**Product: a powered hand exoskeleton for stroke rehabilitation (right hand)**

**Who and why**
- Clinics treat stroke patients who can't open or close one hand.
- The patient imagines the movement. A separate headset and computer detect this and send "open" or "close" by radio. The device then moves the hand.

**What it must do**
- Open and close thumb and fingers together, in 3 s or less each way.
- Bear 5 N at each digit.
- Bend the long fingers' knuckles about 50° and let the middle joints follow to 80°. Bring the thumb toward the index finger.
- If one digit is blocked or cramps, free that digit alone before the force on it reaches 20 N, also with the power off, without tools. It must be ready again by the next full movement.
- Run 3 h on a charge, moving two thirds of the time, with no lead attached. Charge from an ordinary 5 V USB charger.

**The wearer**
- Forearm up to 70 mm wide.
- Knuckles 70 to 90 mm ahead of the wrist; middle segments of the long fingers about 155 mm ahead.
- Index to ring finger 20 mm across, thumb 25, little finger 17.
- One therapist must be able to put it on a stiff hand.

**Limits**
- At most 700 g, all worn on forearm and hand.
- At most 380 mm long, 170 wide and 145 high with the hand open, straps included.
- Indoor clinic use. Whatever touches skin comes off for washing.
- A 12 mm test finger must not reach the mechanism, hand open or shut.

**Volume and maker**
- 150 a year.
- We are a small medical-device workshop. This volume doesn't pay for moulds or dies, and one person assembles each unit at a bench with hand tools.

**Design reasoning**

**What one finger asks of the back of the hand**

The load case is 5 N on a finger segment 155 mm ahead of the wrist. A glove with tendons would be lightest, but a tendon only pulls, so each finger needs two, and a glove is hard to draw over a clenched hand. I choose rigid rods over the back of the hand, each ending in an open cuff with a strap.

A rod that turns about a hinge behind the knuckle doesn't follow the finger's own arc. A linkage with its centre on the knuckle would, but it needs fitting to each patient. I let the cuff take up the difference: the rod's tip pin sits in a slider that runs 18.4 mm along the cuff and lets it tilt. At its root each rod swivels on an upright M4 stud, so the fingers can fan out; a key pin holds the thumb's rod to within about 3°.

The long rods reach 137 mm from their studs. They are 5 mm wide and about 10 deep, with 4.6 mm slots through the middle of the depth, where material carries least in bending. Where the rod has narrowed to 5 mm, 5 N × 108 mm over 75 mm³ gives 7.2 MPa with the load at its worst angle; bending of the strips beside the slots adds to that. Printed PA12 bears about 48.

**One stroke, five different swings**

The brief only asks for the whole hand to move, so one motor is enough. Five small ones would mean five screws, encoders and drivers to assemble by hand. One carriage pushes five stems, and each stem's roller runs in a slotted ear on a rocker that carries the stud.

Thumb and little finger should swing less. Idle travel in their stems would do it, but then they start late. Instead I lower their hinges. The roller passes 26 mm above the long fingers' hinge, 30 above the thumb's and 37 above the little finger's. The same 26 mm between the switches turns them 51°, 41° and 36°. The thumb's pin is canted 25°, so the thumb closes inward, toward the index finger.

The studs stand 11 mm apart. Eyes of 10 mm leave 1 mm between them, and 8 mm rockers leave room for hinge lugs 2.4 mm thick. The rockers are milled from 7075 and hard anodised, because the rollers run in their slots. They turn on polymer bushes.

**Letting one finger go**

A slipping clutch at the motor would stop all five digits and free none with the power off. So each stem has its own latch: a sprung ball on the carriage sits in a grooved collar on the stem and gives way in either direction. The collars are ground 100Cr6 at 60 HRC, since the ball rolls over them under load.

A long finger needs most between half and three quarters of the stroke. If it curls as it closes, 5 N asks about 21 N of its stem. If it stays straight, it asks 5 × 132 / 26 = 25.4 N. I set these latches at 27 N and the two short digits' at 13 N, and accept 26 to 31 and 12 to 14 on a force gauge. The settings depend on grease, so the gauge is part of every service. The next full stroke picks a freed stem up again.

The stems are 7075. With the hand open, the leaning slot pushes across the stem with 0.8 of its thrust. At 40 N, more than any latch passes when greased and gauged, that is 32 N × 6.4 mm over 2.9 mm³ at the fork's root, or 71 MPa; 7075 bears about 500.

**Pushing all five**

With every finger straight at its worst point the stems need under 97 N together, and all latches let go at 3 × 27 + 2 × 13 = 107 N. A 25 mm gearmotor gives 0.14 N m at 300 rpm. Through a 1:1 gear pair and a Tr8x2 screw, at an estimated 33% efficiency, that is 2π × 0.14 / 0.002 × 0.33 = 145 N at 10 mm/s. The driver's 2 A limit caps it near 230 N. With an efficiency below half, the screw can't be driven back, so it holds the hand without current.

Thrust bearings on both faces of the rear plate take the screw's load; a 624 at the front only centres it. The stems lie 11.5 mm above the screw, so 107 N tips the carriage with 1.2 N m. Two acetal sleeves, 27 mm long on 4 mm shafts, answer with about 23 N at each end. Plates and carriage are 6061, milled with each part's bores from one side, so that they line up.

**A box on the forearm**

Motor, screw and battery lie along the forearm, which keeps weight off the fingers. Tub and cover are sintered PA12 with 1.5 mm walls, filled and painted. Ribs, bosses, battery pocket and hinge lugs cost no tooling that way. Sintered holes aren't true enough for hinges, so the lugs are reamed in line, and the pins slip in by hand with a clip each.

The splint is 2 mm ABS sheet, cut flat and bent hot. It is 85 mm wide and leaves 75 between its 3 mm foam linings. It runs on under the rockers and closes them off from below. Each stem draws a small shield out from under the cover as the hand shuts, so no gap opens behind a rocker.

A two-cell 1500 mAh pack sits in a pocket that opens downward. The power button cuts the motor's supply without software, and a switch at each end of travel blocks one direction. The service clock has a coin cell of its own, since the button or a flat pack would stop it. All wiring stays in the housing and no wire flexes. A comb on the tub's floor holds the battery leads away from the turning screw.

**Bench order and service**

Inserts, boards and battery go into the tub first. The drive is built between its two plates and lowered in as a unit. Stems and rockers of thumb and long fingers follow, then the long fingers' hinge shaft, the little finger's stem and rocker, the two short pins, clips and shields. The latches are gauged while the cover is still off. Cover and splint are screwed on from below, and the rods go on last, under lock nuts that clamp a sleeve and leave the rod free. Arm strap, its ring's tab, palm strap and liner come off by hand; the finger straps are held by screws.

**Against the brief**

- Time: met at 7.4 V, 26 mm at 10 mm/s is 2.6 s. Near empty, at 6 V, it could take 2.6 × 7.4 / 6 = 3.2 s, so a faster gear ratio has to be worked out.
- 5 N at each digit: to be tested. With latches at their nominal force a long finger held straight has only 6% to spare, before friction and the rod's weight. With its latch at 24 N, a long finger held straight would slip at 4.7 N about three quarters of the way shut. The little finger asks 5 × 81 / 37 = 11 N of its stem, so a latch at 11 N would leave it nothing to spare. The gauge bands therefore start at 26 and 12 N, for 5 × 26 / 25.4 = 5.1 N and 5 × 12 / 11 = 5.5 N, even if more plungers are rejected; a pull at the cuffs must show what friction leaves of that.
- Joint angles: missed by about 6°. Rocker and cuff together let the middle segment point 124° down from level, where 50 + 80 asks for 130. How the knuckle shares this needs a trial on a dummy hand. The rod's end or the cuff must be cut back until the cuff tilts 6° further; the strength left there has to be checked.
- Thumb toward the index finger: met by the canted pin. It closes toward that finger's side, not its tip.
- Release below 20 N: estimated at 6 to 14 N square to the cuff in the drawn closing motion. At the top of the gauge band, dry grease could make that 14 × 14 / 13 × 1.5 = 22.6 N, past the limit; to be tested. An endurance run and a trial with aged grease must set a service interval, in strokes and months, that keeps every cuff below 20 N. The controller must refuse to start once either is over; its clock runs on with the power off. Missed with the index or middle finger fully curled: their cuffs then push only 30 and 35 mm from the hinge, and 27 × 27.4 / 30 = 24.7 N, 27 × 27.4 / 35 = 21.1 N. Extra tilt adds to that, so rods and rockers must be reshaped first.
- Freed without power or tools, ready again at the next full stroke: the latches are built for it; to be tested. Missed where a thumb or little finger runs far ahead of a blocked neighbour: it leans on that one's rod and pushes it aside. The index and ring rods must bend round the short digit's stud, whose lock nut touches them too; their clearance on both sides has to be checked.
- Run time: to be tested. 1.5 Ah over 3 h allows 0.5 A on average. Lights and electronics take 0.28 A, which leaves the motor 0.33 A while it moves; full load throughout would leave 1.5 / (0.28 + 1.2 × 2 / 3) = 1.4 h, an ageing pack less. The pack must be sized from the measured draw.
- No lead in use: met, by the pack. USB charging and radio: not shown; the micro-B socket is there, but boost charger and radio controller aren't in the model yet.
- Wearer's sizes: met for forearm and fingers. The splint takes 75 mm, and the loops are drawn 19, 24 and 16 mm wide inside, with tail enough to let them out by the missing 1 mm. The long fingers' cuffs sit 153 to 157 mm ahead of the wrist; whether their sliders suit knuckles at 70 and 90 mm has to be worked out.
- Fitting by one therapist: to be tested.
- Mass: I budgeted 550 g, and the pieces add up to nearer 630. Met against 700; to be weighed.
- Size: met with the hand open, about 336 × 150 × 132 mm.
- Washing: met for arm strap, palm strap, liner and the tab that carries the arm strap's ring. Sewn to the splint, the tab could only be wiped, so it closes with hook and loop. Its slot sits high in the skirt, which gives the ends 15 mm of overlap; 8.5 mm lower it would be 6.5. Its hold has to be tested. Missed for the finger cuffs, which come off only with tools and are wiped in place. A snap catch must replace the screw that keeps each cuff on its slider; its shape has to be worked out and its hold tested.
- Test finger: to be tested in both end positions and with a latch out.
- Volume: met, no piece needs a mould or die. Assembly by one person with hand tools: to be tried.

The weakest spot is sideways load. A long rod is only 5 mm wide, so it is a soft spring across the hand and bears roughly 5 N there. Before release its width has to be worked out for a stiff hand's sideways pull.

**Open points**

The model below still lacks:
- before release: index and ring rods, washable cuffs, the cuffs' extra tilt, release of a curled index or middle finger, the long rods' width, a faster gear ratio, boost charger, radio controller

design.py (build123d, millimetres) builds the pieces and their assembly, and ends with product, the parts list, where each made piece names the folder of its shop programs. Its other words: bodies: what moves as one, the first standing still; joins: how the copies of a body hold; joints: a tree, each at 0 in the pose drawn; after: joints that move first; lifted: off the floor for this move; stops: copies that meet at the end of a range; loops: pins that close a linkage; couples: gears, screws, belts and cables; followers: pushed along until they touch; cables: drawn only; order: each copy with the way it comes from, and how far; show: about six seconds of the product at work; stands: false if it is held, hung or bolted down; mounted: what a wall, door or bench holds; carries: the load of its use; yearly: how many are made in a year; spec: the ratings, loads, sizes and flows of such a product; drives: what moves each axis; tools: tool points with their payload. Part 1 of 3:

FILE: design.py
"""Hand rehabilitation exoskeleton: x across the hand, y toward the fingers, z up from the underside of the tub."""

import functools
import math

from build123d import *


LIFT = 58.3  # underside of the tub above the lowest strap

# Fits and screw holes
RUN, PRESS, BEARING_FIT, LEAD_IN = 0.05, 0.02, 0.005, 0.3
PUSH, SLIDE = 0.2, 0.3  # in printed pieces
FREE_M2_5, FREE_M3, CLOSE_M3 = 2.9, 3.4, 3.2

# Housing
HALF, HEIGHT, CORNER, EDGE = 35.5, 58, 12, 5
WALL = 1.5
SEAM_Z, SEAM_ROUND = 53, 8
FLARE = [(-HALF, CORNER), (-37.5, 66), (-41.5, 97), (-50, 119), (-65, 139)]
WING_FOOT, WING_SLOPE, SHOULDER = -66.2, 60, 12
NOSE_Y, NOSE_LEAN, NOSE_CORNER = 176, 16, 10
BAND_Z, BAND_END = 38, 96
LAP_PLAY, LAP, LAP_DEPTH, LAP_END = SLIDE, 1, 2.5, 64
BAND_CREST = [(CORNER, 52.4), (40, 51.7), (LAP_END, 50), (80, 47.9), (BAND_END, 43.6)]  # y and z of the band's top under the wing
PANEL_Z, PANEL_PROUD, PANEL_FACE, PANEL_ROOT, PANEL_WALL, PANEL_BLEND = 14.5, 8, (36, 18, 7), (40, 21, 8.5), 2.4, 1.5
BUTTON_X, BUTTON_Z, BUTTON_D = -7.5, 15, 6
USB_X, USB_Z, USB_SHELL = 6.5, 13.3, (7.6, 2.6)  # USB micro-B
DIMPLE_X, DIMPLE_Z, DIMPLE_BALL, DIMPLE_DEPTH = 24, 20.5, 6, 0.6
WING_DIMPLE_Y, WING_DIMPLE_Z = 146, 45
WING_RIBS, WING_RIB_DEPTH = (140, 156), 4
BAY_LEFT, BAY_RIGHT, BAY_Y, BULKHEAD_Y = -31.7, 26.3, 151, 149
GUARD_T, GUARD_Y, GUARD_TOPS, GUARD_BEVEL = 2, 194, (32, 30), 12  # left and right, just under the rods
CHEEK_Y, CHEEK_Z, BROW_Y = 170, (44, 51), 158.4  # each guard rises beside the shields, and the cover ends over them
PILLARS = [(-26, 10, 48), (26, 10, 48), (30, 149, 48), (-38, 149, 35)]  # x, y, top
PILLAR_GRIP, COVER_BOSS = 31, 7.6
TAB_SCREW = (33, 200)  # it holds the splint beside the palm strap's tab
SPLINT_SCREWS, SPLINT_INSERT, SPLINT_HEAD = [(-20, 170), (30, 179), (-20, 30), (20, 30), TAB_SCREW], 3.5, 5.7
ANCHOR_X, ANCHOR_Y, ANCHOR_T = (-66, -50), (137, 175), 4  # the palm strap's anchor under the wing

# Splint and straps. The box lies on the forearm, its wing over the wrist (y = 158); the knuckles are at y = 227 to 248
SPLINT_HALF, SPLINT_T, SPLINT_BEND, SPLINT_REAR = 42.5, 2, 4, -2.5
SPLINT_FRONT, THUMB_ROOM = 214, 18  # it runs on under the rockers, over the back of the hand
SKIRT_DEPTH, SKIRT_FULL, SKIRT_FADE, LIP_DEPTH, LIP_END = 32, 60, 76, 9, 122
TAB_REAR, TAB_DEPTH = 180, 19
SPLINT_WINDOW, SPLINT_WINDOW_Y, KEY_HOLE = (58, 54, 10), (63, 122), 4
LINER_T, LINER_BEND, LINER_FRONT = 3, 3, SPLINT_FRONT + 1
STRAP_W, STRAP_T, SLOT_W, SLOT_L = 25, 1.5, 3.5, 27
ARM_STRAP_Y, PALM_STRAP_Y = 15.5, 154.5
PALM_TAB_Y, PALM_SLANT = 197, (-55, 35)  # between these x the palm strap slants forward across the palm
RING_SLOT_Z, ARM_SLOT_Z, PALM_SLOT_Z, PALM_SLOT_X = -14, -14, -12.5, -60
RING_WIRE, RING_LONG, RING_SHORT, RING_CORNER, RING_GAP = 3, 31, 14, 3, 0.2
RING_TOP, RING_LEAN = (-48, -24), 10
ARM, PALM = (12, -33, 23), (-12, 20, -20, 18)  # the rounds that the straps take: centres and radius

# Drive, all of it
PITCH = 11
ROW = [PITCH * k for k in range(-2, 3)]
STEM_Z, SCREW_Z, MOTOR_X, MOTOR_Z, SHAFT_X, SHAFT_Z = 41, 29.5, -16, 41.5, 22, 26
OPEN, SHUT = -3, 25  # travel of the carriage from buffer to buffer; the switches trip 1 before each
OVERRUN = 0.2  # a freed stem stops so far beyond either, so at the switch its ball is well inside the groove again
PLATE_T, PLATE_Z, REAR_PLATE_Y, FRONT_PLATE_Y = 6, 19, 75, 134  # the faces that look at each other
PLATE_HALF, PLATE_TOP, FOOT_X, FOOT_HOLE, FACE_SCREW_X, FACE_SCREW_Z = 27, 46, 13, (7, 8), 11, 25
WAIST, WAIST_Z, WAIST_CORNER = 10, (31, 35.8), 2.3
BEARING_BORE, BEARING_D, BEARING_W, BEARING_SHOULDER = 4, 13, 5, 10  # 624
BEARING_IN, BEARING_FLOAT, BEARING_PLAY = 4, 0.5, 0.01  # it stands so far in the front plate, free to slide
THRUST_D, THRUST_W, THRUST_WASHER, THRUST_SEAT = 10, 4, 1.2, (10.2, 3)  # F4-10M
TAIL_BUSH_D, TAIL_THREAD = 5.5, 7
MOTOR_D, MOTOR_L, ENCODER_L, MOTOR_PILOT, MOTOR_HOLES = 25, 50, 7.5, 7, 17
MOTOR_SEAT, MOTOR_BORE, MOTOR_WEB = 26, 7.1, 3
MOTOR_SHAFT, MOTOR_SHAFT_L, MOTOR_FLAT = 4, 12.5, 1.5
MODULE, TEETH, BACKLASH, GEAR_L, GEAR_FACE, HUB_D, GEAR_Y, CROSS_PIN_D = 1, 20, 0.12, 10, 5, 11, 76.5, 2
SCREW_D, LEAD, SCREW_CORE, THREAD_FROM, THREAD_TO = 8, 2, 5.5, 89.5, 129  # Tr8x2, to the profile of ISO 2904
NUT_BORE, NUT_ROOT, NUT_MOUTH, THREAD_ANGLE, SCREW_FLAT, NUT_FLAT = 6, 8.5, 8.8, 30, 0.6, 0.7
NUT_D, NUT_L, FLANGE_D, FLANGE_W, FLANGE_T, NUT_HOLES = 11, 8, 22, 12, 3, 17
SHAFT_D, SHAFT_SEAT, SHAFT_HOLE, BUFFER_D, BUFFER_T = 4, 3, (6, 7.5), 9, 2
SHAFT_L = FRONT_PLATE_Y - REAR_PLATE_Y + 2 * SHAFT_SEAT
STEM_D, STEM_NOSE, BUSH_D, BUSH_L, FORK_W, FORK_DEPTH = 5, 2.5, 7, 15, 2.7, 6.4
PIN_Y, ROLLER_D, ROLLER_W, ROLLER_PIN_D, ROLLER_PIN_L = 165, 4, 2.5, 2, 6
CARRIAGE_T, CARRIAGE_Z, RAMP, RAMP_ANGLE, LIGHTENING = 8, 20, 1.5, 30, (14, 5)
RAMP_L = RAMP / math.tan(math.radians(RAMP_ANGLE))
CARRIAGE_Y = FRONT_PLATE_Y - BUFFER_T - SHUT  # front face
SLEEVE_D, SLEEVE_PLAY, SLEEVE_BODY, SLEEVE_HEAD = 7, 0.02, 8, 0.4
SLEEVE_L = CARRIAGE_Y + OPEN - REAR_PLATE_Y - BUFFER_T
HINGE_CLIP, STEM_CLIP, GROOVE_PLAY = (2.3, 6, 0.6), (1.9, 4.5, 0.5), 0.05  # DIN 6799: groove, outside, thickness

# Overload latches, all of it. A sprung ball on the carriage holds a hardened collar on each stem and lets it go either way.
# Ball, collar and stem run in lithium grease with MoS2 (Molykote BR2 Plus), for a friction of 0.1; at 0.2 all forces are half as high again.
# A long finger's stem lets go at 27 N: square to its cuff's track that is 6 to 9 N with the hand open or half shut, and 10 to 13 N with it shut.
# Thumb and little finger let go at 13 N, which is 6 to 14 N at their cuffs.
# Before the cover goes on, and at each service, a force gauge on each stem must read 26 to 31 N, or 12 to 14 N, both ways.
LATCH_BORE, LATCH_L, COLLAR_BORE, COLLAR_PLAY = 8, 11, 3, 0.1
COLLAR_D, COLLAR_L, COLLAR_END, COLLAR_ROOT, FLANK, CREST_R = LATCH_BORE - COLLAR_PLAY, 14, 5.8, 5.2, 30, 3
PLUNGER_D, PLUNGER_L, PLUNGER_RIM, BALL_D, BALL_TRAVEL = 8, 9, (8.5, 1), 6.5, 1.9
PLUNGER_EDGE = 0.1  # its seat's edge is only broken, for the rim bears there
BALL_PRELOAD, BALL_SPARE = 0.2, 0.5  # of its travel: taken up in the groove, and left on the land
PLUNGER_FACE = COLLAR_D / 2 + BALL_SPARE  # from the stem's axis; the rim seats under the plunger bar, so no depth is set by hand
BALL_SEATED = PLUNGER_FACE + BALL_D / 2 - BALL_TRAVEL + BALL_PRELOAD  # its centre
CARRIAGE_TOP, RIM_HOLE = STEM_Z + PLUNGER_FACE + PLUNGER_RIM[1], (8.6, 1.5)
PLUNGER_BAR_HALF, PLUNGER_BAR_T, BAR_SCREW_X, BAR_SCREW_HOLE = 32, 5, 29, (6.5, 8)
LATCH_Y = CARRIAGE_Y - LATCH_L / 2
COLLAR_Y, STEM_STUB = LATCH_Y - COLLAR_L / 2, 1.35  # the collar's rear end
STEM_TAIL = STEM_STUB + STEM_CLIP[2] + GROOVE_PLAY + COLLAR_PLAY  # behind the collar
STEM_L = PIN_Y - COLLAR_Y + STEM_TAIL  # rear end to pin
STEM_BACK, STEM_AHEAD = OPEN - OVERRUN, SHUT + OVERRUN  # the roller at the end of its slot, the collar on the stem's bush
BUSH_Y = COLLAR_Y + COLLAR_L + STEM_AHEAD  # rear end; the bulkhead keeps the bush in

# Shields, all of it. Each stem draws its own out from under the cover, so no gap opens behind a rocker's ear, even with its latch out.
NECK_D, NECK_W, NECK_AT, NECK_PLAY = 3.8, 2.4, 8, 0.1  # the stem's neck; lengths count back from the stem's pin
SHIELD_T, SHIELD_TOP, SHIELD_LOW, SHIELD_ROOF, SHIELD_SIDE = 1.2, 56, 47, 43, 29
SHIELD_LEG, SHIELD_BARB, SHIELD_SLIT = 4, 0.6, (1.2, 10)

# Rockers, all of it. All five stems have one stroke; the lower its hinge, the less a digit swings.
LONG_HINGE, LITTLE_HINGE = (183, 15), (188, 4)  # y and z
HINGE_D, HINGE_BUSH_D, HINGE_BOSS, LUG_R, LUG_RISE, LUG_OUT = 3, 4.5, 3.6, 4, 19, 32
LUG_WINDOW = [(y, z, 2) for y, z in ((155, 4), (172, 4), (177, 15), (155, 15))]
ROCKER_W, DECK_Z, DECK_REAR, DECK_FRONT, DECK_T = 8, 31, 5.7, 5, 8  # the deck from its stud
ROCKER_CORNER = 1.8
LITTLE_WINDOW = [(x, y, ROCKER_CORNER) for x, y in ((-4.4, 5.5), (0, 5.5), (-3.6, 15.5), (-10.4, 15.5))]
EAR_T, EAR_HALF, SLOT_PLAY, SLOT_SPARE, FORK_ROOM = 2.4, 3.9, 0.1, 0.3, 0.8
LUG_SIDE = ROCKER_W / 2 + SLIDE
HINGE_LEFT, CLIP_X = ROW[0] + LUG_SIDE, (PITCH - HINGE_CLIP[2]) / 2  # the long fingers' shaft, and its clip in the lug right of the middle
HINGE_L = -2 * HINGE_LEFT
HINGE_PIN_L, HINGE_PIN_IN, HINGE_PIN_CLIP = 16, PITCH - LUG_SIDE, 7  # slip pins of thumb and little finger: inner end and clip from the rocker's middle

# The thumb's pin is canted, so that the thumb closes across the palm
THUMB_HINGE, THUMB_CANT = (-23, 188, 7), 25
THUMB_PLATE, THUMB_BOSS, THUMB_WAIST = (-5, 6), 5, 10.5  # faces from the hinge; how high the hub reaches
THUMB_RELIEF = (-7, 12.5)  # the deck's corner is cut away for the index rod: from so far forward, and so far along the pin
THUMB_LUG, THUMB_LUG_T, THUMB_WINDOW = 3.5, 4, (-4.5, 11, 5)
KEY_D, KEY_L, KEY_IN, KEY_AT, KEY_PLAY = 2, 8, 4, 6, 0.6  # a pin that keeps the thumb's rod from swivelling aside

# Rods: the middle line of each arch from its stud, the last point being its tip pin
STUD_Y, STUD_L, STUD_IN, STUD_HOLE = 178, 25, 6, (8, 9.5)
EYE_D, EYE_H = 10, 12
EYE_BORE, SWIVEL_BORE, SWIVEL_FOOT_D, SWIVEL_FOOT = 6, 4.1, 8, 1
SWIVEL_D, SWIVEL_L = EYE_BORE - RUN, SWIVEL_FOOT + EYE_H + PUSH
ROD_W, ROD_MID, TIP_R, WINDOW, WINDOWS, RIB = 5, 10, 3.2, 4.6, 5, 5.5
WINDOWS_FROM, WINDOWS_END = 0.05, 0.04  # of the arch's length
ROD_RISE, ROD_FALL, ROD_NECK, ROD_EDGE = 14, -87, 40, 0.8
THUMB_ARCH = [(36, 14), (65, 3), (78, -27)]
INDEX_ARCH = [(38, 22), (78, 33), (113, 23), (132, 1), (137, -18)]
LONG_ARCH = [(38, 22), (76, 33), (111, 19), (131, -5), (137, -25)]
LITTLE_ARCH = [(40, 7), (79, -14), (96, -37)]

# Finger blocks, about the top of the finger
BLOCK_L, BLOCK_W, BLOCK_H, SADDLE_R = 24, 12, 17, 11
CHANNEL_W, CHANNEL_Z = 5.6, 8.4
TRACK_W, TRACK_TOP, TRACK_END, PIN_D, TIP_PIN_Z, TIP_PIN_L = 8.5, 15.4, 1, 2.5, 12.8, 8
SLIDER_L, SLIDER_FLOOR, SLIDER_PLAY = 4.6, 0.8, SLIDE / 2
BAR_X, BAR_W, BAR_H = 7.4, 1.8, 3
SIDE_T, SIDE_FOOT = 2.4, -2
SIDE_SCREW_Y, SIDE_SCREW_Z, SIDE_SINK, STRAP_GAP = 9, 4, 0.5, 0.6
KEEPER_W, KEEPER_T, KEEPER_Z, KEEPER_FOOT, KEEPER_TOP = 8.2, 1.5, 6, 2, 9.4
KEEPER_TONGUE = (4, 1.2, 1)  # wide, high and long
BAND_W, BAND_T = 13, 1  # finger straps
FINGER_R, THUMB_R, LITTLE_R, TAIL_END = 10, 12.5, 8.5, -175  # the tail lies on its loop as far as this angle

# digit: rod, arch, swivel angle, tilt of the block, place of the tip pin in the block
DIGITS = {
    "thumb": ("Thumb rod", THUMB_ARCH, 35, 9, 6),
    "index": ("Index rod", INDEX_ARCH, 11, -11, -0.5),
    "middle": ("Long rod", LONG_ARCH, -1.5, -3, -0.5),
    "ring": ("Long rod", LONG_ARCH, -8.5, -14, -0.5),
    "little": ("Little rod", LITTLE_ARCH, -19, 0, 3.5),
}

# Electrics, all of it
BOARD_T, BOARD_Z, BOARD_HOLE = 1.2, 10.8, 2.4
MAIN_STEPS, MAIN_FRONT, USB_TONGUE = [(14.5, -5.4), (20.5, 3), (30, 16)], 57.5, (5.4, -6.4)  # half width and the y where it begins
MAIN_HOLES, MAIN_RESTS = [(-17, 10), (17, 10), (8.8, 54)], [(-14, 54), (26.5, 54)]
SENSOR_BOX, SENSOR_HOLES = (-31, -17, 78, 136), [(-22, 111), (-22, 117)]
LIMIT_X, LIMIT_BODY, LIMIT_OFFSET, LIMIT_TRAVEL, LIMIT_STROKE = -24, (5.3, 13.3, 6.5), 3, 2.1, 1.2  # it trips at 0.8, and the carriage presses it by the stroke
LIMITS = [(CARRIAGE_Y - CARRIAGE_T + OPEN + RAMP_L, 0), (CARRIAGE_Y + SHUT - RAMP_L, 180)]  # plunger's y, turn
SWITCH_Y, SWITCH_BODY = -2, (8, 11, 6)
USB_Y, USB_L = -7, 5.6  # the mouth, 1 under the panel's face; a mated plug leaves 1.3
BATTERY, BATTERY_X, BATTERY_Y, POCKET_PLAY, POCKET_WALL, POCKET_Z = (37, 65, 13), 13.5, 110.5, 0.5, 1, 16.5
PAD, PAD_T = (20, 40, 3), 3  # squeezed to 2
LID_EAR, LID_SCREWS = 6.4, [(24, 74.5), (3, 146.5)]
STRIP_Z, STRIP_W, STRIP_T = 41, 8, 1.5
BATTERY_PLUG, MOTOR_PLUG, ENCODER_PLUG, LIGHT_PLUG = (0, 53.5), (-9, 12.7), (0.5, 31), (16, 54)
PACK_WIRE, PACK_PITCH = 1.3, 2.5  # the battery's three leads
COMB_X, COMB_Y, COMB_Z, COMB_W, COMB_T, COMB_TOP, COMB_THROAT = 6, 64, 6.2, 9, 2, 8, 1
FLAT_CABLE_X, SENSOR_PLUG_Y = -23, (54.5, 81)
DRIVER_X, DRIVER_Y, DRIVER_BODY = -16, 38, (5, 4.4, 1.1)  # HTSSOP-16
CLOCK_X, CLOCK_Y, CLOCK_BODY = 9, 32, (1.5, 3.2, 0.8)
CELL_X, CELL_Y, CELL_D, CELL_T = 20, 32, 12.5, 2  # CR1220

UP, DOWN = (Align.CENTER, Align.CENTER, Align.MIN), (Align.CENTER, Align.CENTER, Align.MAX)
TO_FRONT, TO_REAR, TO_RIGHT, TO_LEFT, TO_FLOOR = (-90, 0, 0), (90, 0, 0), (0, 90, 0), (0, -90, 0), (180, 0, 0)
CUT, FAR = Mode.SUBTRACT, 250


def polar(radius, angle, centre=(0, 0)):
    return centre[0] + radius * math.cos(math.radians(angle)), centre[1] + radius * math.sin(math.radians(angle))


def slab(x0, x1, y0, y1, z0, z1, mode=Mode.ADD):
    """A box between limits, in the piece that is being built."""
    with Locations((min(x0, x1), y0, z0)):
        Box(abs(x1 - x0), y1 - y0, z1 - z0, align=Align.MIN, mode=mode)


def posts(places, d, z0, z1, mode=Mode.ADD):
    """Upright bosses or holes at places (x, y), in the piece that is being built."""
    with Locations(*[(x, y, z0) for x, y in places]):
        Cylinder(d / 2, z1 - z0, align=UP, mode=mode)


def bores(places, d, mouth, floor):
    """Upright holes from z = mouth to z = floor, each with a lead-in."""
    way = math.copysign(LEAD_IN, floor - mouth)
    with Locations(*places):
        add(turned([(0, mouth), (d + 2 * LEAD_IN, mouth), (d, mouth + way), (d, floor), (0, floor)]), mode=CUT)


def rounded(corners):
    """A flat outline through corners (x, y) or (x, y, radius)."""
    with BuildSketch() as outline:
        with BuildLine():
            Polyline(*[c[:2] for c in corners], close=True)
        make_face()
        for x, y, radius in (c for c in corners if len(c) == 3):
            fillet(outline.vertices().sort_by_distance((x, y))[0], radius)
    return outline.sketch


def turned(steps):
    """A solid of revolution about z through points (diameter, z)."""
    with BuildPart() as piece:
        with BuildSketch(Plane.XZ):
            with BuildLine():
                Polyline(*[(d / 2, z) for d, z in steps], close=True)
            make_face()
        revolve(axis=Axis.Z)
    return piece.part


def tube(outside, bore, length, lead=0.0):
    """A sleeve or pin from z = 0, both ends chamfered."""
    with BuildPart() as piece:
        Cylinder(outside / 2, length, align=UP)
        if lead:
            chamfer(piece.edges().filter_by(GeomType.CIRCLE), lead)
        if bore:
            Hole(bore / 2)
    return piece.part


# Housing

@functools.cache
def plan(inset):
    """The housing seen from above, running on past its nose."""
    with BuildSketch() as outline:
        with BuildLine():
            Spline(*FLARE, tangents=((0, 1), polar(1, 130)))
            Polyline(FLARE[-1], (FLARE[-1][0], FAR), (HALF, FAR), (HALF, CORNER))
            RadiusArc((HALF, CORNER), (HALF - CORNER, 0), CORNER)
            Line((HALF - CORNER, 0), (CORNER - HALF, 0))
            RadiusArc((CORNER - HALF, 0), FLARE[0], CORNER)
        make_face()
        if inset:
            offset(amount=-inset, kind=Kind.INTERSECTION)
    return outline.sketch


@functools.cache
def above(inset, top, radius):
    """All that lies over the wing's slope, moved in by inset, and over a level top."""
    foot, run = WING_FOOT + inset / math.sin(math.radians(WING_SLOPE)), 1 / math.tan(math.radians(WING_SLOPE))
    corners = [(foot - 10 * run, -10), (foot + top * run, top, radius), (FAR, top), (FAR, FAR), (-FAR, FAR), (-FAR, -10)]
    with BuildPart() as space:
        extrude(Plane.XZ * rounded(corners), FAR + 10, both=True)
    return space.part


def over_seam():
    return above(WALL, SEAM_Z, SEAM_ROUND)


@functools.cache
def hull(wall=0):
    """The housing as one solid, or the room inside walls of that thickness."""
    nose = Plane((0, NOSE_Y, 0), z_dir=(0, *polar(1, NOSE_LEAN)))
    with BuildPart() as body:
        with BuildSketch(Plane.XY.offset(wall)):
            add(plan(wall))
        extrude(amount=HEIGHT - 2 * wall)
        split(bisect_by=nose.offset(-wall), keep=Keep.BOTTOM)
        fillet(body.edges().sort_by_distance((HALF, NOSE_Y - 10, HEIGHT / 2))[0], NOSE_CORNER - wall)
        fillet(body.faces().sort_by(Axis.Z)[-1].edges().sort_by(Axis.X)[1:], EDGE - wall)
        add(above(wall, HEIGHT - wall, SHOULDER - wall), mode=CUT)
    return body.part


@functools.cache
def room():
    """The inside of the housing, behind the bay that the rockers lie in."""
    with BuildPart() as inside:
        add(hull(WALL))
        slab(BAY_LEFT - WALL, BAY_RIGHT + WALL, BULKHEAD_Y, FAR, 0, HEIGHT, CUT)
    return inside.part


def rim(outer, inner, z0, z1, y0, y1):
    """A strip that follows the wall between two insets."""
    with BuildPart() as strip:
        with BuildSketch(Plane.XY.offset(z0)):
            add(plan(outer))
            add(plan(inner), mode=CUT)
        extrude(amount=z1 - z0)
        slab(-FAR, FAR, y0, y1, 0, FAR, Mode.INTERSECT)
    return strip.part


def shield_section(play=0):
    """A shield's roof and sides seen along its stem, with that play all round."""
    half, low, top = ROCKER_W / 2, SHIELD_LOW - STEM_Z, SHIELD_TOP - STEM_Z
    right = [(half + play, top + play), (half + play, low - play), (half - SHIELD_T - play, low - play), (half - SHIELD_T - play, top - SHIELD_T - play)]
    return rounded([*right, *[(-x, z) for x, z in reversed(right)]])


def lug_outline(hinge, rise):
    """A hinge lug seen from the side: it stands on the floor, and its back runs to that height on the bulkhead."""
    root = BULKHEAD_Y + 1
    (foot, chin, way), (crown, back, _) = straights([(NOSE_Y, 0, 0), (*hinge, LUG_R), (root, rise, 0)])
    with BuildSketch() as outline:
        with BuildLine():
            Polyline(crown, back, (root, 0), foot, chin)
            TangentArc(chin, crown, tangent=polar(1, way))
        make_face()
    return outline.sketch


ACROSS = (90, 90, 0)  # x forward, y up, z along a hinge
THUMB_AXIS = Location(THUMB_HINGE, (0, -THUMB_CANT, 0)) * Rot(*ACROSS)
PIN_AXES = [THUMB_AXIS * Rot(0, 180, 0), Location((ROW[-1], *LITTLE_HINGE), ACROSS)]  # z outward
CLIP_SEATS = [Location((CLIP_X, *LONG_HINGE), ACROSS) * Rot(0, 0, 180), *[axis * Pos(0, 0, HINGE_PIN_CLIP) for axis in PIN_AXES]]  # a clip is pushed home along its own y


def thumb_lugs():
    """A lug to each side of the thumb rocker's hub; the outer has a boss for the pin's clip."""
    root, foot = BULKHEAD_Y + 1 - THUMB_HINGE[1], -3 * THUMB_LUG
    outline = rounded([(root, foot), (0, foot), *[(THUMB_LUG, side * THUMB_LUG, THUMB_LUG) for side in (-1, 1)], (root, THUMB_LUG)])
    with BuildPart() as lugs:
        for start in (LUG_SIDE, -LUG_SIDE - THUMB_LUG_T):
            extrude(THUMB_AXIS * Pos(0, 0, start) * outline, THUMB_LUG_T, dir=THUMB_AXIS.z_axis.direction)
        with Locations(PIN_AXES[0] * Pos(0, 0, LUG_SIDE)):
            Cylinder(THUMB_BOSS, LUG_OUT - ROW[-1] - LUG_SIDE, align=UP)
        slab(BAY_LEFT - GUARD_T, ROW[1] - LUG_SIDE, 0, FAR, 0, HEIGHT, Mode.INTERSECT)
    return lugs.part


def make_tub():
    feet = [(x, REAR_PLATE_Y - PLATE_T / 2) for x in (-FOOT_X, FOOT_X)]
    with BuildPart() as tub:
        add(hull())
        add(over_seam(), mode=CUT)
        add(room(), mode=CUT)
        slab(-FAR, FAR, -FAR, BAND_END, BAND_Z, FAR, CUT)

        # Rear panel with its two mouths, and a dimple to each side
        for depth, size in ((0, PANEL_ROOT), (PANEL_PROUD, PANEL_FACE)):
            with BuildSketch(Plane.XZ.offset(depth)), Locations((0, PANEL_Z)):
                RectangleRounded(*size)
        loft()
        rear_wall = tub.faces().filter_by(Plane.XZ).sort_by_distance((0, 0, BAND_Z))[0]
        fillet([*rear_wall.inner_wires()[0].edges(), *tub.faces().sort_by(Axis.Y)[0].edges()], PANEL_BLEND)
        with BuildSketch(Plane.XZ.offset(-WALL)), Locations((0, PANEL_Z)):
            RectangleRounded(PANEL_FACE[0] - 4, PANEL_FACE[1] - 4, PANEL_FACE[2] - 2)
        extrude(amount=WALL + PANEL_PROUD - PANEL_WALL, mode=CUT)
        with BuildSketch(Plane.XZ):
            with Locations((BUTTON_X, BUTTON_Z)):
                Circle(BUTTON_D / 2 + 0.3)
            with Locations((USB_X, USB_Z)):
                SlotOverall(USB_SHELL[0] + 1.4, USB_SHELL[1] + 1.2)
        extrude(amount=PANEL_PROUD, mode=CUT)
        for mouth, lead in zip(tub.faces().sort_by(Axis.Y)[0].inner_wires().sort_by(Axis.X), (1.8, 1.2)):
            chamfer(mouth.edges(), lead)
        slab(USB_X - USB_TONGUE[0] - 1, USB_X + USB_TONGUE[0] + 1, USB_TONGUE[1] - PUSH, 0, BOARD_Z - SLIDE, USB_Z, CUT)
        with Locations(*[(x, DIMPLE_DEPTH - DIMPLE_BALL, DIMPLE_Z) for x in (-DIMPLE_X, DIMPLE_X)]):
            Sphere(DIMPLE_BALL, mode=CUT)

        # Bay, with a guard to each side of the rockers; its bulkhead guides the shields
        slab(BAY_LEFT, BAY_RIGHT, BAY_Y, FAR, WALL, FAR, CUT)
        slab(-BAY_RIGHT, BAY_RIGHT, BULKHEAD_Y, BAY_Y, SHIELD_LOW, SHIELD_TOP)
        with BuildSketch(Plane.XZ.offset(-BULKHEAD_Y)), Locations(*[(x, STEM_Z) for x in ROW]):
            Circle(STEM_D / 2 + SLIDE)
            add(shield_section(SLIDE))
        extrude(amount=BULKHEAD_Y - BAY_Y, mode=CUT)
        nose = NOSE_Y - CHEEK_Z[1] * math.tan(math.radians(NOSE_LEAN))
        back = [(CHEEK_Y, CHEEK_Z[0], 4), (nose, CHEEK_Z[1]), (nose - WALL, CHEEK_Z[1]), (NOSE_Y - WALL, 0), (GUARD_Y, 0, 2)]
        for x, top in zip((BAY_LEFT - GUARD_T, BAY_RIGHT), GUARD_TOPS):
            front = [(GUARD_Y, top - GUARD_BEVEL, 4), (GUARD_Y - GUARD_BEVEL, top, 4), (CHEEK_Y, top)]
            extrude(Plane.YZ.offset(x) * rounded([*back, *front]), GUARD_T, dir=(1, 0, 0))

        # The little finger's outer lug runs on as a foot, which takes the palm strap's pull from the splint
        heel, (toe_x, toe_y) = LITTLE_HINGE[0], (v + LUG_R for v in TAB_SCREW)
        sole = [(BAY_RIGHT, heel), (LUG_OUT, heel), (LUG_OUT, heel + LUG_R), (toe_x, toe_y - 2 * LUG_R, LUG_R), (toe_x, toe_y, LUG_R), (BAY_RIGHT, toe_y, LUG_R)]
        extrude(rounded(sole), 2 * LUG_R, dir=(0, 0, 1))

        # Hinge lugs, reamed in line, each with a lead-in; a slot holds each clip, and the shaft goes in through the right guard
        add(thumb_lugs())
        lugs = [*[(x + LUG_SIDE, x + PITCH - LUG_SIDE, LONG_HINGE, LUG_RISE) for x in ROW[:-1]],
                *[(left, right, LITTLE_HINGE, 2 * LUG_R) for left, right in ((ROW[-1] - HINGE_PIN_IN, ROW[-1] - LUG_SIDE), (ROW[-1] + LUG_SIDE, LUG_OUT))]]
        for left, right, hinge, rise in lugs:
            extrude(Plane.YZ.offset(left) * lug_outline(hinge, rise), right - left, dir=(1, 0, 0))
        extrude(Plane.YZ.offset(ROW[1]) * rounded(LUG_WINDOW), ROW[-1] - ROW[1], dir=(1, 0, 0), mode=CUT)
        for left, right, hinge, _ in lugs:
            with Locations(Location((right, *hinge), TO_RIGHT)):
                bores([(0, 0)], HINGE_D, 0, left - right - LUG_SIDE)
        with Locations(Location((BAY_RIGHT, *LONG_HINGE), TO_RIGHT)):
            Cylinder(FREE_M3 / 2, GUARD_T, align=UP, mode=CUT)
        with Locations(PIN_AXES[0]):
            bores([(0, 0)], HINGE_D, LUG_OUT - ROW[-1], -HINGE_PIN_L)
            posts([(0, 0)], HINGE_D + 2 * LEAD_IN, LUG_OUT - ROW[-1], HINGE_PIN_L, CUT)
        _, clip_d, clip_t = HINGE_CLIP
        for seat in CLIP_SEATS:
            with BuildSketch(Plane(seat).offset(-PUSH / 2)):
                SlotCenterPoint((0, -clip_d / 2), (0, 0), clip_d + 2 * PUSH)
            extrude(amount=clip_t + PUSH, mode=CUT)

        # Seats of the drive; a rib to each side of each plate leads it in
        posts(feet, 9, WALL, PLATE_Z)
        posts(feet, FREE_M3, 0, PLATE_Z, CUT)
        posts(feet, 6.2, 0, PLATE_Z - 4, CUT)
        with Locations(*[Location((x, BAY_Y, FACE_SCREW_Z), TO_REAR) for x in (-FACE_SCREW_X, FACE_SCREW_X)]):
            Cylinder(3.5, BAY_Y - FRONT_PLATE_Y - PLATE_T, align=UP)
            Cylinder(FREE_M3 / 2, BAY_Y - FRONT_PLATE_Y, align=UP, mode=CUT)
        for x in (-FACE_SCREW_X, FACE_SCREW_X):
            slab(x - 1, x + 1, FRONT_PLATE_Y + 3, BULKHEAD_Y, WALL, PLATE_Z)
        for edge, y0, y1, out in ((PLATE_HALF, feet[0][1] - 1, feet[0][1] + 1, HALF - WALL / 2), (MOTOR_X - MOTOR_D / 2, feet[0][1] - 1, feet[0][1] + 1, -HALF - WALL),
                                  *[(side * PLATE_HALF, FRONT_PLATE_Y + 3, FRONT_PLATE_Y + 5, side * (HALF - WALL / 2)) for side in (-1, 1)]):
            side = math.copysign(1, edge)
            rib = [(out, WALL), (edge + side * PUSH, WALL), (edge + side * PUSH, PLATE_Z + 4), (edge + side * 2, PLATE_Z + 7), (out, PLATE_Z + 7)]
            extrude(Plane.XZ.offset(-y0) * rounded(rib), y1 - y0, dir=(0, 1, 0))
        posts(SPLINT_SCREWS, 2 * SPLINT_INSERT, 0, 7)
        posts(SPLINT_SCREWS, SPLINT_INSERT, 0, 5.5, CUT)

        # Pillars for the cover's screws
        for x, y, top in PILLARS:
            posts([(x, y)], 9.4, WALL, top - PILLAR_GRIP + 2)
            posts([(x, y)], 6.8, WALL, top)
            posts([(x, y)], FREE_M3, 0, top, CUT)
            posts([(x, y)], 6.2, 0, top - PILLAR_GRIP, CUT)
        _, y, top = PILLARS[2]
        slab(BAY_RIGHT, HALF - WALL, BULKHEAD_Y, y + COVER_BOSS / 2 + SLIDE, top, SEAM_Z, CUT)

        # Battery pocket, open to the underside and shut off from the screw
        pocket = [v + 2 * POCKET_PLAY for v in BATTERY[:2]]
        posts(LID_SCREWS, LID_EAR + 3, WALL, 2 * WALL)
        posts(LID_SCREWS, 5.2, WALL, 8)
        with Locations((BATTERY_X, BATTERY_Y, WALL)):
            Box(*[v + 2 * POCKET_WALL for v in pocket], POCKET_Z + POCKET_WALL - WALL, align=UP)
        with Locations((BATTERY_X, BATTERY_Y, 0)):
            Box(*pocket, POCKET_Z, align=UP, mode=CUT)
        extrude(lid_outline(0), WALL, dir=(0, 0, 1), mode=CUT)
        posts(LID_SCREWS, 1.6, 0, 7, CUT)
        slab(BATTERY_PLUG[0] - 4.5, BATTERY_PLUG[0] + 4.5, REAR_PLATE_Y, BATTERY_Y, POCKET_Z - 11, POCKET_Z, CUT)

        # A comb holds the battery's leads down and to one side of the lead screw's tail nut
        with BuildSketch(Plane.XZ.offset(-COMB_Y)):
            with Locations((COMB_X, WALL)):
                Rectangle(COMB_W, COMB_TOP - WALL, align=(Align.CENTER, Align.MIN))
            with Locations((COMB_X, COMB_Z)), GridLocations(PACK_PITCH, 0, 3, 1):
                Circle(PACK_WIRE / 2, mode=CUT)
                Rectangle(COMB_THROAT, COMB_TOP, align=(Align.CENTER, Align.MIN), mode=CUT)
        extrude(amount=-COMB_T)

        # Board posts
        posts(MAIN_RESTS, 3, WALL, BOARD_Z)
        posts(MAIN_HOLES + SENSOR_HOLES, 5.2, WALL, BOARD_Z)
        posts(MAIN_HOLES + SENSOR_HOLES, 1.7, BOARD_Z - 7, BOARD_Z, CUT)

        # The palm strap's anchor spans the wing from wall to wall, and its loop lies under the wing's tip
        slab(-FAR, PALM_SLOT_X + SLOT_W, PALM_STRAP_Y - SLOT_L / 2, PALM_STRAP_Y + SLOT_L / 2, 0, WALL + 0.3, CUT)
        with BuildPart() as anchor:
            with BuildSketch():
                add(rounded([(x, y, 2) for x, y in zip(ANCHOR_X + ANCHOR_X[::-1], sorted(2 * ANCHOR_Y))]))
                with Locations((PALM_SLOT_X + SLOT_W / 2, PALM_STRAP_Y)):
                    RectangleRounded(SLOT_W, SLOT_L, 1, mode=CUT)
            extrude(amount=-ANCHOR_T)
            fillet(anchor.edges().group_by(Axis.Z)[0], 1)
        with BuildSketch(Plane.XZ.offset(-PALM_STRAP_Y)):
            with Locations(((ANCHOR_X[0] + PALM_SLOT_X) / 2, -ANCHOR_T / 2)):
                Rectangle(PALM_SLOT_X - ANCHOR_X[0] + 2, 2 * ANCHOR_T)
                SlotOverall(PALM_SLOT_X - ANCHOR_X[0], ANCHOR_T, mode=CUT)
        extrude(amount=SLOT_L / 2, both=True, mode=CUT)
    return tub.part


def make_cover():
    lip = WALL + LAP_PLAY
    with BuildPart() as cover:
        add(hull())
        add(over_seam(), mode=Mode.INTERSECT)
        add(room(), mode=CUT)
        slab(-FAR, FAR, 0, FAR, 0, WALL + 0.3, CUT)
        slope = Vector(-math.sin(math.radians(WING_SLOPE)), 0, math.cos(math.radians(WING_SLOPE)))
        spot = Vector(WING_FOOT + WING_DIMPLE_Z / math.tan(math.radians(WING_SLOPE)), WING_DIMPLE_Y, WING_DIMPLE_Z)
        with Locations(spot + slope * (2 * DIMPLE_BALL - DIMPLE_DEPTH)):
            Sphere(2 * DIMPLE_BALL, rotation=(0, 0, 180), mode=CUT)

        # Ribs under the wing
        with BuildPart():
            for y in WING_RIBS:
                slab(-FAR, BAY_LEFT - 2 * WALL, y, y + WALL, WING_RIB_DEPTH + WALL, HEIGHT)
            add(hull(WALL / 2), mode=Mode.INTERSECT)
            add(above(WALL + WING_RIB_DEPTH, HEIGHT - WALL - WING_RIB_DEPTH, SHOULDER - WALL - WING_RIB_DEPTH), mode=Mode.INTERSECT)

        # Mouth for the shields, lip inside the right wall and screw bosses
        slab(-BAY_RIGHT, BAY_RIGHT, BULKHEAD_Y, FAR, SHIELD_LOW, SHIELD_TOP + SLIDE, CUT)
        slab(-BAY_RIGHT, BAY_RIGHT, BROW_Y, FAR, SHIELD_LOW, HEIGHT, CUT)
        slab(HALF - lip - LAP, HALF - lip, BAND_END + 4, BULKHEAD_Y - 7, SEAM_Z - LAP_DEPTH, SEAM_Z)
        slab(HALF - lip - LAP, HALF - WALL, BAND_END + 4, BULKHEAD_Y - 7, SEAM_Z, HEIGHT - WALL)
        for x, y, top in PILLARS:
            with BuildPart():
                posts([(x, y)], COVER_BOSS, top, HEIGHT)
                add(hull(WALL / 2), mode=Mode.INTERSECT)
            posts([(x, y)], 4, top, top + 5, CUT)
    return cover.part


def make_light_band():
    lip = WALL + LAP_PLAY
    with BuildPart() as band:
        add(rim(0, lip + LAP, BAND_Z, SEAM_Z, -FAR, BAND_END - LAP_PLAY))
        add(over_seam(), mode=CUT)
        with BuildPart():  # laps inside tub and cover
            add(rim(lip, lip + LAP, BAND_Z - LAP_DEPTH, SEAM_Z + 1.2, -FAR, LAP_END))
            add(above(WALL + LAP_PLAY, HEIGHT - WALL, SHOULDER), mode=CUT)

        # Under the wing's slope the inner edge ends in a land about 0.9 wide
        with BuildSketch(Plane.YZ):
            with BuildLine():
                Spline(*BAND_CREST)
                Polyline(BAND_CREST[-1], (BAND_END, HEIGHT), (CORNER, HEIGHT), BAND_CREST[0])
            make_face()
        extrude(amount=FAR, dir=(-1, 0, 0), mode=CUT)
    return band.part


def make_led_strip():
    inset = WALL + LAP_PLAY + LAP
    return rim(inset, inset + STRIP_T, STRIP_Z, STRIP_Z + STRIP_W, -FAR, LAP_END)


# Splint, liner and straps

def skirt_corners(side, inset):
    """Lower edge of a skirt as (y, z, radius), from the rear; the liner's, which is inset, ends where the skirt fades."""
    trim, lip = inset / 2, -LIP_DEPTH
    edge = [(SPLINT_REAR, trim - SKIRT_DEPTH, 3), (SKIRT_FULL - trim, trim - SKIRT_DEPTH, 14)]
    if inset:
        return [*edge, (SKIRT_FADE - trim, lip)]
    if side < 0:
        return [*edge, (SKIRT_FADE, lip, 14), (LIP_END, lip, 2)]
    return [*edge, (SKIRT_FADE, lip, 14), (TAB_REAR - 6, lip, 5), (TAB_REAR, -TAB_DEPTH, 3), (SPLINT_FRONT, -TAB_DEPTH, 3)]


def bend_axis(thickness, radius, inset):
    """x and z of the right bend's axis."""
    return SPLINT_HALF - inset - thickness - radius, -inset - thickness - radius


def back_outline(half, front):
    """The flat back between the bends, one corner cut away for the thumb."""
    return rounded([(-half, SPLINT_REAR), (half, SPLINT_REAR), (half, front), (THUMB_ROOM - half, front, 8), (-half, front - THUMB_ROOM, 8)])


def channel(thickness, radius, front, inset):
    """A back with a skirt bent down at each side."""
    half, bend_z = bend_axis(thickness, radius, inset)
    with BuildPart() as piece:
        extrude(Pos(0, 0, bend_z + radius) * back_outline(half, front), thickness, dir=(0, 0, 1))
        for side in (-1, 1):
            edge = skirt_corners(side, inset)
            with BuildSketch(Plane.XZ.offset(-SPLINT_REAR)), Locations((side * half, bend_z)):
                Circle(radius + thickness)
                Circle(radius, mode=CUT)
                Rectangle(FAR, FAR, align=(Align.MIN if side > 0 else Align.MAX, Align.MIN), mode=Mode.INTERSECT)
            extrude(amount=SPLINT_REAR - edge[-1][0])
            skirt = rounded([(SPLINT_REAR, bend_z), *edge, (edge[-1][0], bend_z)])
            extrude(Plane.YZ.offset(side * (half + radius)) * skirt, thickness, dir=(side, 0, 0))
    return piece.part


SKIRT_SLOTS = [(-1, ARM_STRAP_Y, RING_SLOT_Z), (1, ARM_STRAP_Y, ARM_SLOT_Z), (1, PALM_TAB_Y, PALM_SLOT_Z)]  # side, y, lower edge
KEY_HOLES = [(x, y) for x, y, _ in PILLARS if abs(x) < HALF]  # to the cover's screws
LINER_NOTCHES = [(side, y, z + SLOT_W + 1.5) for side, y, z in SKIRT_SLOTS[:2]]


def make_splint():
    with BuildPart() as splint:
        add(channel(SPLINT_T, SPLINT_BEND, SPLINT_FRONT, 0))
        for side, y, z in SKIRT_SLOTS:
            with BuildSketch(Plane.YZ.offset(side * SPLINT_HALF)), Locations((y, z + SLOT_W / 2)):
                RectangleRounded(SLOT_L, SLOT_W, 1)
            extrude(amount=SPLINT_T, both=True, mode=CUT)
        with BuildSketch(), Locations(*[(0, y) for y in SPLINT_WINDOW_Y]):
            RectangleRounded(*SPLINT_WINDOW)
        extrude(amount=-SPLINT_T, mode=CUT)
        with Locations(*[Location((x, y, -SPLINT_T), TO_FLOOR) for x, y in SPLINT_SCREWS]):
            CounterSinkHole(FREE_M2_5 / 2, SPLINT_HEAD / 2, counter_sink_angle=90)
        posts(KEY_HOLES, KEY_HOLE, -SPLINT_T, 0, CUT)
    return splint.part


def make_liner():
    with BuildPart() as liner:
        add(channel(LINER_T, LINER_BEND, LINER_FRONT, SPLINT_T))
        for side, y, top in LINER_NOTCHES:
            slab(side * (SPLINT_HALF - SPLINT_T - LINER_T), side * SPLINT_HALF, y - SLOT_L / 2, y + SLOT_L / 2, -SKIRT_DEPTH, top, CUT)
    return liner.part


def straights(wheels):
    """Start, end and heading of each straight of a line that runs round wheels (x, y, radius): left about a positive radius, right about a negative one."""
    runs = []
    for (x0, y0, r0), (x1, y1, r1) in zip(wheels, wheels[1:]):
        heading = math.degrees(math.atan2(y1 - y0, x1 - x0) - math.asin((r1 - r0) / math.hypot(x1 - x0, y1 - y0)))
        runs.append((polar(r0, heading - 90, (x0, y0)), polar(r1, heading - 90, (x1, y1)), heading))
    return runs


def strap(wheels, width, thickness):
    """Webbing laid round wheels in the xz plane."""
    runs = straights(wheels)
    with BuildPart() as webbing:
        with BuildSketch(Plane.XZ):
            with BuildLine():
                ends = []
                for side in (-90, 90):
                    face = [(polar(thickness / 2, way + side, a), polar(thickness / 2, way + side, b), way) for a, b, way in runs]
                    for a, b, _ in face:
                        Line(a, b)
                    for (_, b, way), (a, _, _) in zip(face, face[1:]):
                        TangentArc(b, a, tangent=polar(1, way))
                    ends.append((face[0][0], face[-1][1]))
                for end in zip(*ends):
                    Line(*end)
            make_face()
        extrude(amount=width / 2, both=True)
    return webbing.part


def lying_on(x, y, radius, angle):
    """The last wheel and the end of a strap that follows a round up to that angle."""
    return [(x, y, radius), (*polar(2, angle + math.copysign(90, radius), polar(abs(radius), angle, (x, y))), 0)]


SKIRT_X, FOLD, LAYER = SPLINT_HALF - SPLINT_T / 2, 1.5 * STRAP_T, STRAP_T + 0.02
RING_LOW = polar(RING_SHORT, RING_LEAN - 90, RING_TOP)
ARM_STRAP = [(SKIRT_X + FOLD, 2 - SKIRT_DEPTH, 0), (SKIRT_X, ARM_SLOT_Z - 1, FOLD), (ARM[0], ARM[1], -ARM[2]), (-ARM[0], ARM[1], -ARM[2]),
             (*RING_LOW, FOLD), (-ARM[0], ARM[1], ARM[2] + LAYER), *lying_on(ARM[0], ARM[1], ARM[2] + LAYER, -20)]
RING_TAB = [(FOLD - SKIRT_X, 2 - SKIRT_DEPTH, 0), (-SKIRT_X, RING_SLOT_Z - 1, FOLD), (*RING_TOP, FOLD),
            (LAYER / 2 - SKIRT_X, 0.5 - SKIRT_DEPTH, FOLD + LAYER / 2), (FOLD + LAYER - SKIRT_X, RING_SLOT_Z - 1, 0)]
ON_BAR = (ANCHOR_T + STRAP_T) / 2 + RUN
PALM_RUN = [(ANCHOR_X[0] + ANCHOR_T / 2, -ANCHOR_T / 2, ON_BAR), (PALM[0], *PALM[2:]), (PALM[1], *PALM[2:])]


def on_palm_run(along, off):
    """A point beside the palm strap's first straight, where its folded end lies."""
    start, _, heading = straights(PALM_RUN)[0]
    return polar(off, heading + 90, polar(along, heading, start))


PALM_STRAP = [(*on_palm_run(40, LAYER), 0), (*on_palm_run(13, LAYER + FOLD), -FOLD), (PALM_SLOT_X - ANCHOR_T / 2, -ANCHOR_T / 2, ON_BAR), *PALM_RUN,
              (SKIRT_X, PALM_SLOT_Z - 1, -FOLD), (SKIRT_X, 0.5 - TAB_DEPTH, -FOLD), (PALM[1], PALM[2], -PALM[3] - LAYER),
              *lying_on(PALM[0], PALM[2], -PALM[3] - LAYER, -100)]


def palm_line(x):
    """y of the palm strap's middle: from the wing at the thumb's root to the tab at the edge of the hand."""
    share = min(max((x - PALM_SLANT[0]) / (PALM_SLANT[1] - PALM_SLANT[0]), 0), 1)
    return share * (PALM_TAB_Y - PALM_STRAP_Y)


def finger_loop(radius, loose_tail=False):
    """From under the side plate round the finger, up behind the bar and back down on itself; a loose tail is pressed down there for use."""
    fold, left, right = 1.5 * BAND_T, -BLOCK_W / 2 - BAND_T / 2, BAR_X + BAR_W / 2
    low = SIDE_FOOT - 0.5
    centre = low - math.sqrt((radius + fold + 0.15) ** 2 - (left - fold) ** 2)
    loop = [(left, BLOCK_H - 3, 0), (left - fold, low, -fold), (0, centre, radius), (right, low, -fold), (right, BAR_H / 2, -fold)]
    if loose_tail:
        return [*loop, (right + fold + 2.5, -4, 2.5), (right + 7, 13, 0)]
    outer = radius + BAND_T + 0.02
    turn = centre + math.sqrt((outer + fold + 0.15) ** 2 - (right + 2 * fold) ** 2)
    return [*loop, (right + 2 * fold, turn, fold), *lying_on(0, centre, -outer, TAIL_END)]


def make_arm_strap():
    return strap(ARM_STRAP, STRAP_W, STRAP_T)


def make_ring_tab():
    return strap(RING_TAB, STRAP_W, STRAP_T)


def make_palm_strap():
    stations = (-FAR, *PALM_SLANT, FAR)
    with BuildPart() as webbing:
        add(strap(PALM_STRAP, FAR, STRAP_T))
        band = rounded([(x, palm_line(x) + side * STRAP_W / 2) for side in (-1, 1) for x in stations[::side]])
        extrude(band, FAR, both=True, mode=Mode.INTERSECT)
    return webbing.part


def make_finger_strap():
    return strap(finger_loop(FINGER_R), BAND_W, BAND_T)


def make_thumb_strap():
    return strap(finger_loop(THUMB_R), BAND_W, BAND_T)


def make_little_strap():
    return strap(finger_loop(LITTLE_R, loose_tail=True), BAND_W, BAND_T)

def make_strap_ring():
    half = RING_LONG / 2
    with BuildPart() as ring:
        with BuildLine():
            FilletPolyline((0, RING_GAP / 2), (0, half), (RING_SHORT, half), (RING_SHORT, -half), (0, -half), (0, -RING_GAP / 2), radius=RING_CORNER)
        with BuildSketch(Plane.XZ.offset(-RING_GAP / 2)):
            Circle(RING_WIRE / 2)
        sweep()
    return ring.part


# Rods and finger blocks

def rod(arch):
    """An arch from an eye about z to a pin hole along x, with a row of windows through its side."""
    start, eye = EYE_D / 2 - 0.8, EYE_D / 2
    with BuildLine():
        spine = Spline((start, EYE_H / 2), *arch, tangents=(polar(1, ROD_RISE), polar(1, ROD_FALL)))
    depth = lambda u: ROD_MID + (EYE_H - ROD_MID) * (1 - u) ** 3 - (ROD_MID - 2 * TIP_R) * u ** 8
    stations, side_view = [k / 12 for k in range(1, 13)], Plane.YZ.offset(-EYE_D)
    with BuildPart() as piece:
        with BuildSketch(side_view):
            with BuildLine():
                back, belly = ([spine @ u + (spine % u).rotate(Axis.Z, side) * depth(u) / 2 for u in stations] for side in (90, -90))
                Polyline((start, 0), (-EYE_D, 0), (-EYE_D, EYE_H), (start, EYE_H))
                Spline((start, EYE_H), *back, tangents=((1, 0), spine % 1))
                Spline((start, 0), *belly, tangents=((1, 0), spine % 1))
                TangentArc(back[-1], belly[-1], tangent=spine % 1)
            make_face()
        extrude(amount=2 * EYE_D)
        with BuildSketch(Plane.XY.offset(-FAR / 2)):
            with BuildLine():
                neck = min(0.42 * arch[-1][0], ROD_NECK)
                for side in (-1, 1):
                    Spline((side * eye, 0), (side * ROD_W / 2, neck), tangents=((0, 1), (0, 1)))
                Polyline((-ROD_W / 2, neck), (-ROD_W / 2, FAR), (ROD_W / 2, FAR), (ROD_W / 2, neck))
                ThreePointArc((-eye, 0), (0, -eye), (eye, 0))
            make_face()
        extrude(amount=FAR, mode=Mode.INTERSECT)
        fillet(piece.edges().filter_by(GeomType.LINE, reverse=True), ROD_EDGE)
        first = WINDOWS_FROM * spine.length
        step = ((1 - WINDOWS_END) * spine.length - first) / WINDOWS
        with BuildSketch(side_view):
            for k in range(WINDOWS):
                ends = [first + k * step + WINDOW / 2, first + (k + 1) * step - RIB - WINDOW / 2]
                with BuildLine(mode=Mode.PRIVATE):
                    middle = ThreePointArc(*[spine @ (s / spine.length) for s in (ends[0], sum(ends) / 2, ends[1])])
                SlotArc(middle, WINDOW)
            with Locations(arch[-1]):
                Circle((PIN_D + SLIDE) / 2)
        extrude(amount=2 * EYE_D, mode=CUT)
        bores([(0, 0)], EYE_BORE, 0, EYE_H)
    return piece.part


def make_thumb_rod():
    with BuildPart() as piece:
        add(rod(THUMB_ARCH))
        bores([(0, KEY_AT)], KEY_D + KEY_PLAY, 0, KEY_L - KEY_IN - SWIVEL_FOOT + SLIDE)
    return piece.part


def make_index_rod():
    return rod(INDEX_ARCH)


def make_long_rod():
    return rod(LONG_ARCH)


def make_little_rod():
    return rod(LITTLE_ARCH)


def make_finger_block():
    half, end = BLOCK_W / 2, BLOCK_L / 2
    with BuildPart() as block:
        extrude(Plane.YZ * rounded([(-end, SIDE_FOOT), (end, SIDE_FOOT), (end, BLOCK_H, 2), (-end, BLOCK_H, 2)]), half, both=True)
        bar = rounded([(half, -BAR_H / 2), (BAR_X + BAR_W, -BAR_H / 2, 0.8), (BAR_X + BAR_W, BAR_H / 2, 0.8), (half, BAR_H / 2 + 0.6)])
        extrude(Plane.XZ * bar, end, both=True)
        slab(half, BAR_X, -BAND_W / 2 - 0.5, BAND_W / 2 + 0.5, -BAR_H, BAR_H, CUT)
        with Locations(Location((0, 0, -SADDLE_R), TO_FRONT)):
            Cylinder(SADDLE_R, BLOCK_L, mode=CUT)
        slab(-CHANNEL_W / 2, CHANNEL_W / 2, -end, end, CHANNEL_Z, BLOCK_H, CUT)
        slab(-TRACK_W / 2, TRACK_W / 2, -end, end - TRACK_END, CHANNEL_Z, TRACK_TOP, CUT)
        with Locations(Location((0, -end, KEEPER_Z), TO_FRONT)):
            Cylinder(0.85, 7, align=UP, mode=CUT)
        wide, high, long = KEEPER_TONGUE
        slab(-(wide + PUSH) / 2, (wide + PUSH) / 2, -end, long + PUSH - end, KEEPER_FOOT - PUSH / 2, KEEPER_FOOT + high + PUSH / 2, CUT)
        with Locations(*[Location((-half, y, SIDE_SCREW_Z), TO_RIGHT) for y in (-SIDE_SCREW_Y, SIDE_SCREW_Y)]):
            Cylinder(0.8, 4.7, align=UP, mode=CUT)
    return block.part


def make_slider():
    """Carries the rod's tip pin along the block's track; about that pin."""
    half, low, top = TRACK_W / 2 - SLIDER_PLAY, CHANNEL_Z + SLIDER_PLAY - TIP_PIN_Z, TRACK_TOP - SLIDER_PLAY - TIP_PIN_Z
    with BuildPart() as slider:
        slab(-half, half, -SLIDER_L / 2, SLIDER_L / 2, low, top)
        chamfer(slider.edges().filter_by(Axis.Z), LEAD_IN)
        slab(-ROD_W / 2 - SLIDER_PLAY, ROD_W / 2 + SLIDER_PLAY, -SLIDER_L, SLIDER_L, low + SLIDER_FLOOR, top, CUT)
        Cylinder((PIN_D + PUSH) / 2, TRACK_W, rotation=TO_RIGHT, mode=CUT)
    return slider.part


def make_side_plate():
    """Clamps the strap's end to the block; it lies to the left of x = 0."""
    end = BLOCK_L / 2 + 0.5
    section = [(0, SIDE_FOOT), (0, BLOCK_H), (-SIDE_T, BLOCK_H, 0.8), (-SIDE_T, 1.5, 4), (-SIDE_T - 1.2, SIDE_FOOT + 0.4, 0.5)]
    with BuildPart() as plate:
        extrude(Plane.XZ * rounded(section), end, both=True)
        extrude(Plane.YZ * rounded([(-end, SIDE_FOOT), (end, SIDE_FOOT), (end, BLOCK_H, 2), (-end, BLOCK_H, 2)]), 2 * SIDE_T, both=True, mode=Mode.INTERSECT)
        slab(-STRAP_GAP, 0, -BAND_W / 2 - 0.2, BAND_W / 2 + 0.2, SIDE_FOOT, BLOCK_H - 2, CUT)
        slab(-2 * SIDE_T, 0.3 - SIDE_T, -0.3, 0.3, 2, BLOCK_H, CUT)
        with Locations(*[Location((SIDE_SINK - SIDE_T, y, SIDE_SCREW_Z), TO_LEFT) for y in (-SIDE_SCREW_Y, SIDE_SCREW_Y)]):
            CounterSinkHole(1.1, 1.9, counter_sink_angle=90)
            Cylinder(1.9, SIDE_T, align=UP, mode=CUT)
    return plate.part


def make_keeper():
    """Shuts the rear end of the channel, so that the slider can't leave it."""
    wide, high, long = KEEPER_TONGUE
    with BuildPart() as keeper:
        with BuildSketch():
            with Locations((0, (KEEPER_TOP + KEEPER_FOOT) / 2 - KEEPER_Z)):
                RectangleRounded(KEEPER_W, KEEPER_TOP - KEEPER_FOOT, 0.5)
            Circle(1.2, mode=CUT)
        extrude(amount=KEEPER_T)
        slab(-wide / 2, wide / 2, KEEPER_FOOT - KEEPER_Z, KEEPER_FOOT - KEEPER_Z + high, -long, 0)
    return keeper.part


# Rockers: x forward and y up from the hinge, z across

def ear_of(behind, lever):
    """The ear for a stem whose pin stands so far behind the hinge and so high over it: its lean, that lever, and both ends of its slot."""
    return math.degrees(math.atan2(behind, lever)), lever, (lever - SLOT_SPARE, math.hypot(behind - STEM_BACK, lever))


def finger_ear(hinge):
    return ear_of(hinge[0] - PIN_Y, STEM_Z - hinge[1])


def ear_point(radius, lean):
    return polar(radius, 90 + lean)


def ear_root(lever):
    """Beyond this radius the ear is thinned for the stem's fork."""
    return lever - STEM_D / 2 - FORK_ROOM


@functools.cache
def rocker_outline(hinge_y, hinge_z, boss, tip, lean, deck_front):
    """A deck for the stud over the hinge's boss, and behind it an ear that leans back to its tip."""
    stud, deck = STUD_Y - hinge_y, DECK_Z - hinge_z
    back, front = stud - DECK_REAR, stud + deck_front
    root = tip[1] + (EAR_HALF - (back - tip[0]) * math.cos(math.radians(lean))) / math.sin(math.radians(lean))
    runs = straights([(back, root, 0), (*tip, EAR_HALF), (0, 0, boss), (front, deck - DECK_T / 2, 0)])
    with BuildSketch() as outline:
        with BuildLine():
            for a, b, _ in runs:
                Line(a, b)
            for (_, b, way), (a, _, _) in zip(runs, runs[1:]):
                TangentArc(b, a, tangent=polar(1, way))
            Polyline(runs[-1][1], (front, deck), (back, deck), runs[0][0])
        make_face()
        fillet(outline.vertices().sort_by_distance((back, deck))[0], ROCKER_CORNER)
    return outline.sketch


def ear_slot(ends, lean):
    with BuildSketch() as slot, Locations(ear_point(sum(ends) / 2, lean)):
        SlotCenterToCenter(ends[1] - ends[0], ROLLER_D + SLOT_PLAY, rotation=90 + lean)
    return slot.sketch


def finger_rocker_outline(hinge):
    lean, _, slot = finger_ear(hinge)
    return rocker_outline(*hinge, HINGE_BOSS, ear_point(slot[1], lean), lean, DECK_FRONT)


def finger_stud(hinge):
    return STUD_Y - hinge[0], DECK_Z - hinge[1], 0


def finger_rocker(hinge, window=None):
    lean, lever, slot = finger_ear(hinge)
    with BuildPart() as rocker:
        extrude(finger_rocker_outline(hinge), ROCKER_W / 2, both=True)
        with Locations(Rot(0, 0, lean)):
            for z in (-ROCKER_W / 2, EAR_T / 2):
                slab(-FAR, FAR, ear_root(lever), FAR, z, z + (ROCKER_W - EAR_T) / 2, CUT)
        extrude(ear_slot(slot, lean), ROCKER_W, both=True, mode=CUT)
        if window:
            extrude(rounded(window), ROCKER_W, both=True, mode=CUT)
        bores([(0, 0)], HINGE_BUSH_D, ROCKER_W / 2, -ROCKER_W / 2)
        with Locations(Location(finger_stud(hinge), TO_FRONT)):
            tapped(4, 3.3, *STUD_HOLE)
    return rocker.part


def make_rocker():
    return finger_rocker(LONG_HINGE)


def make_little_rocker():
    return finger_rocker(LITTLE_HINGE, LITTLE_WINDOW)
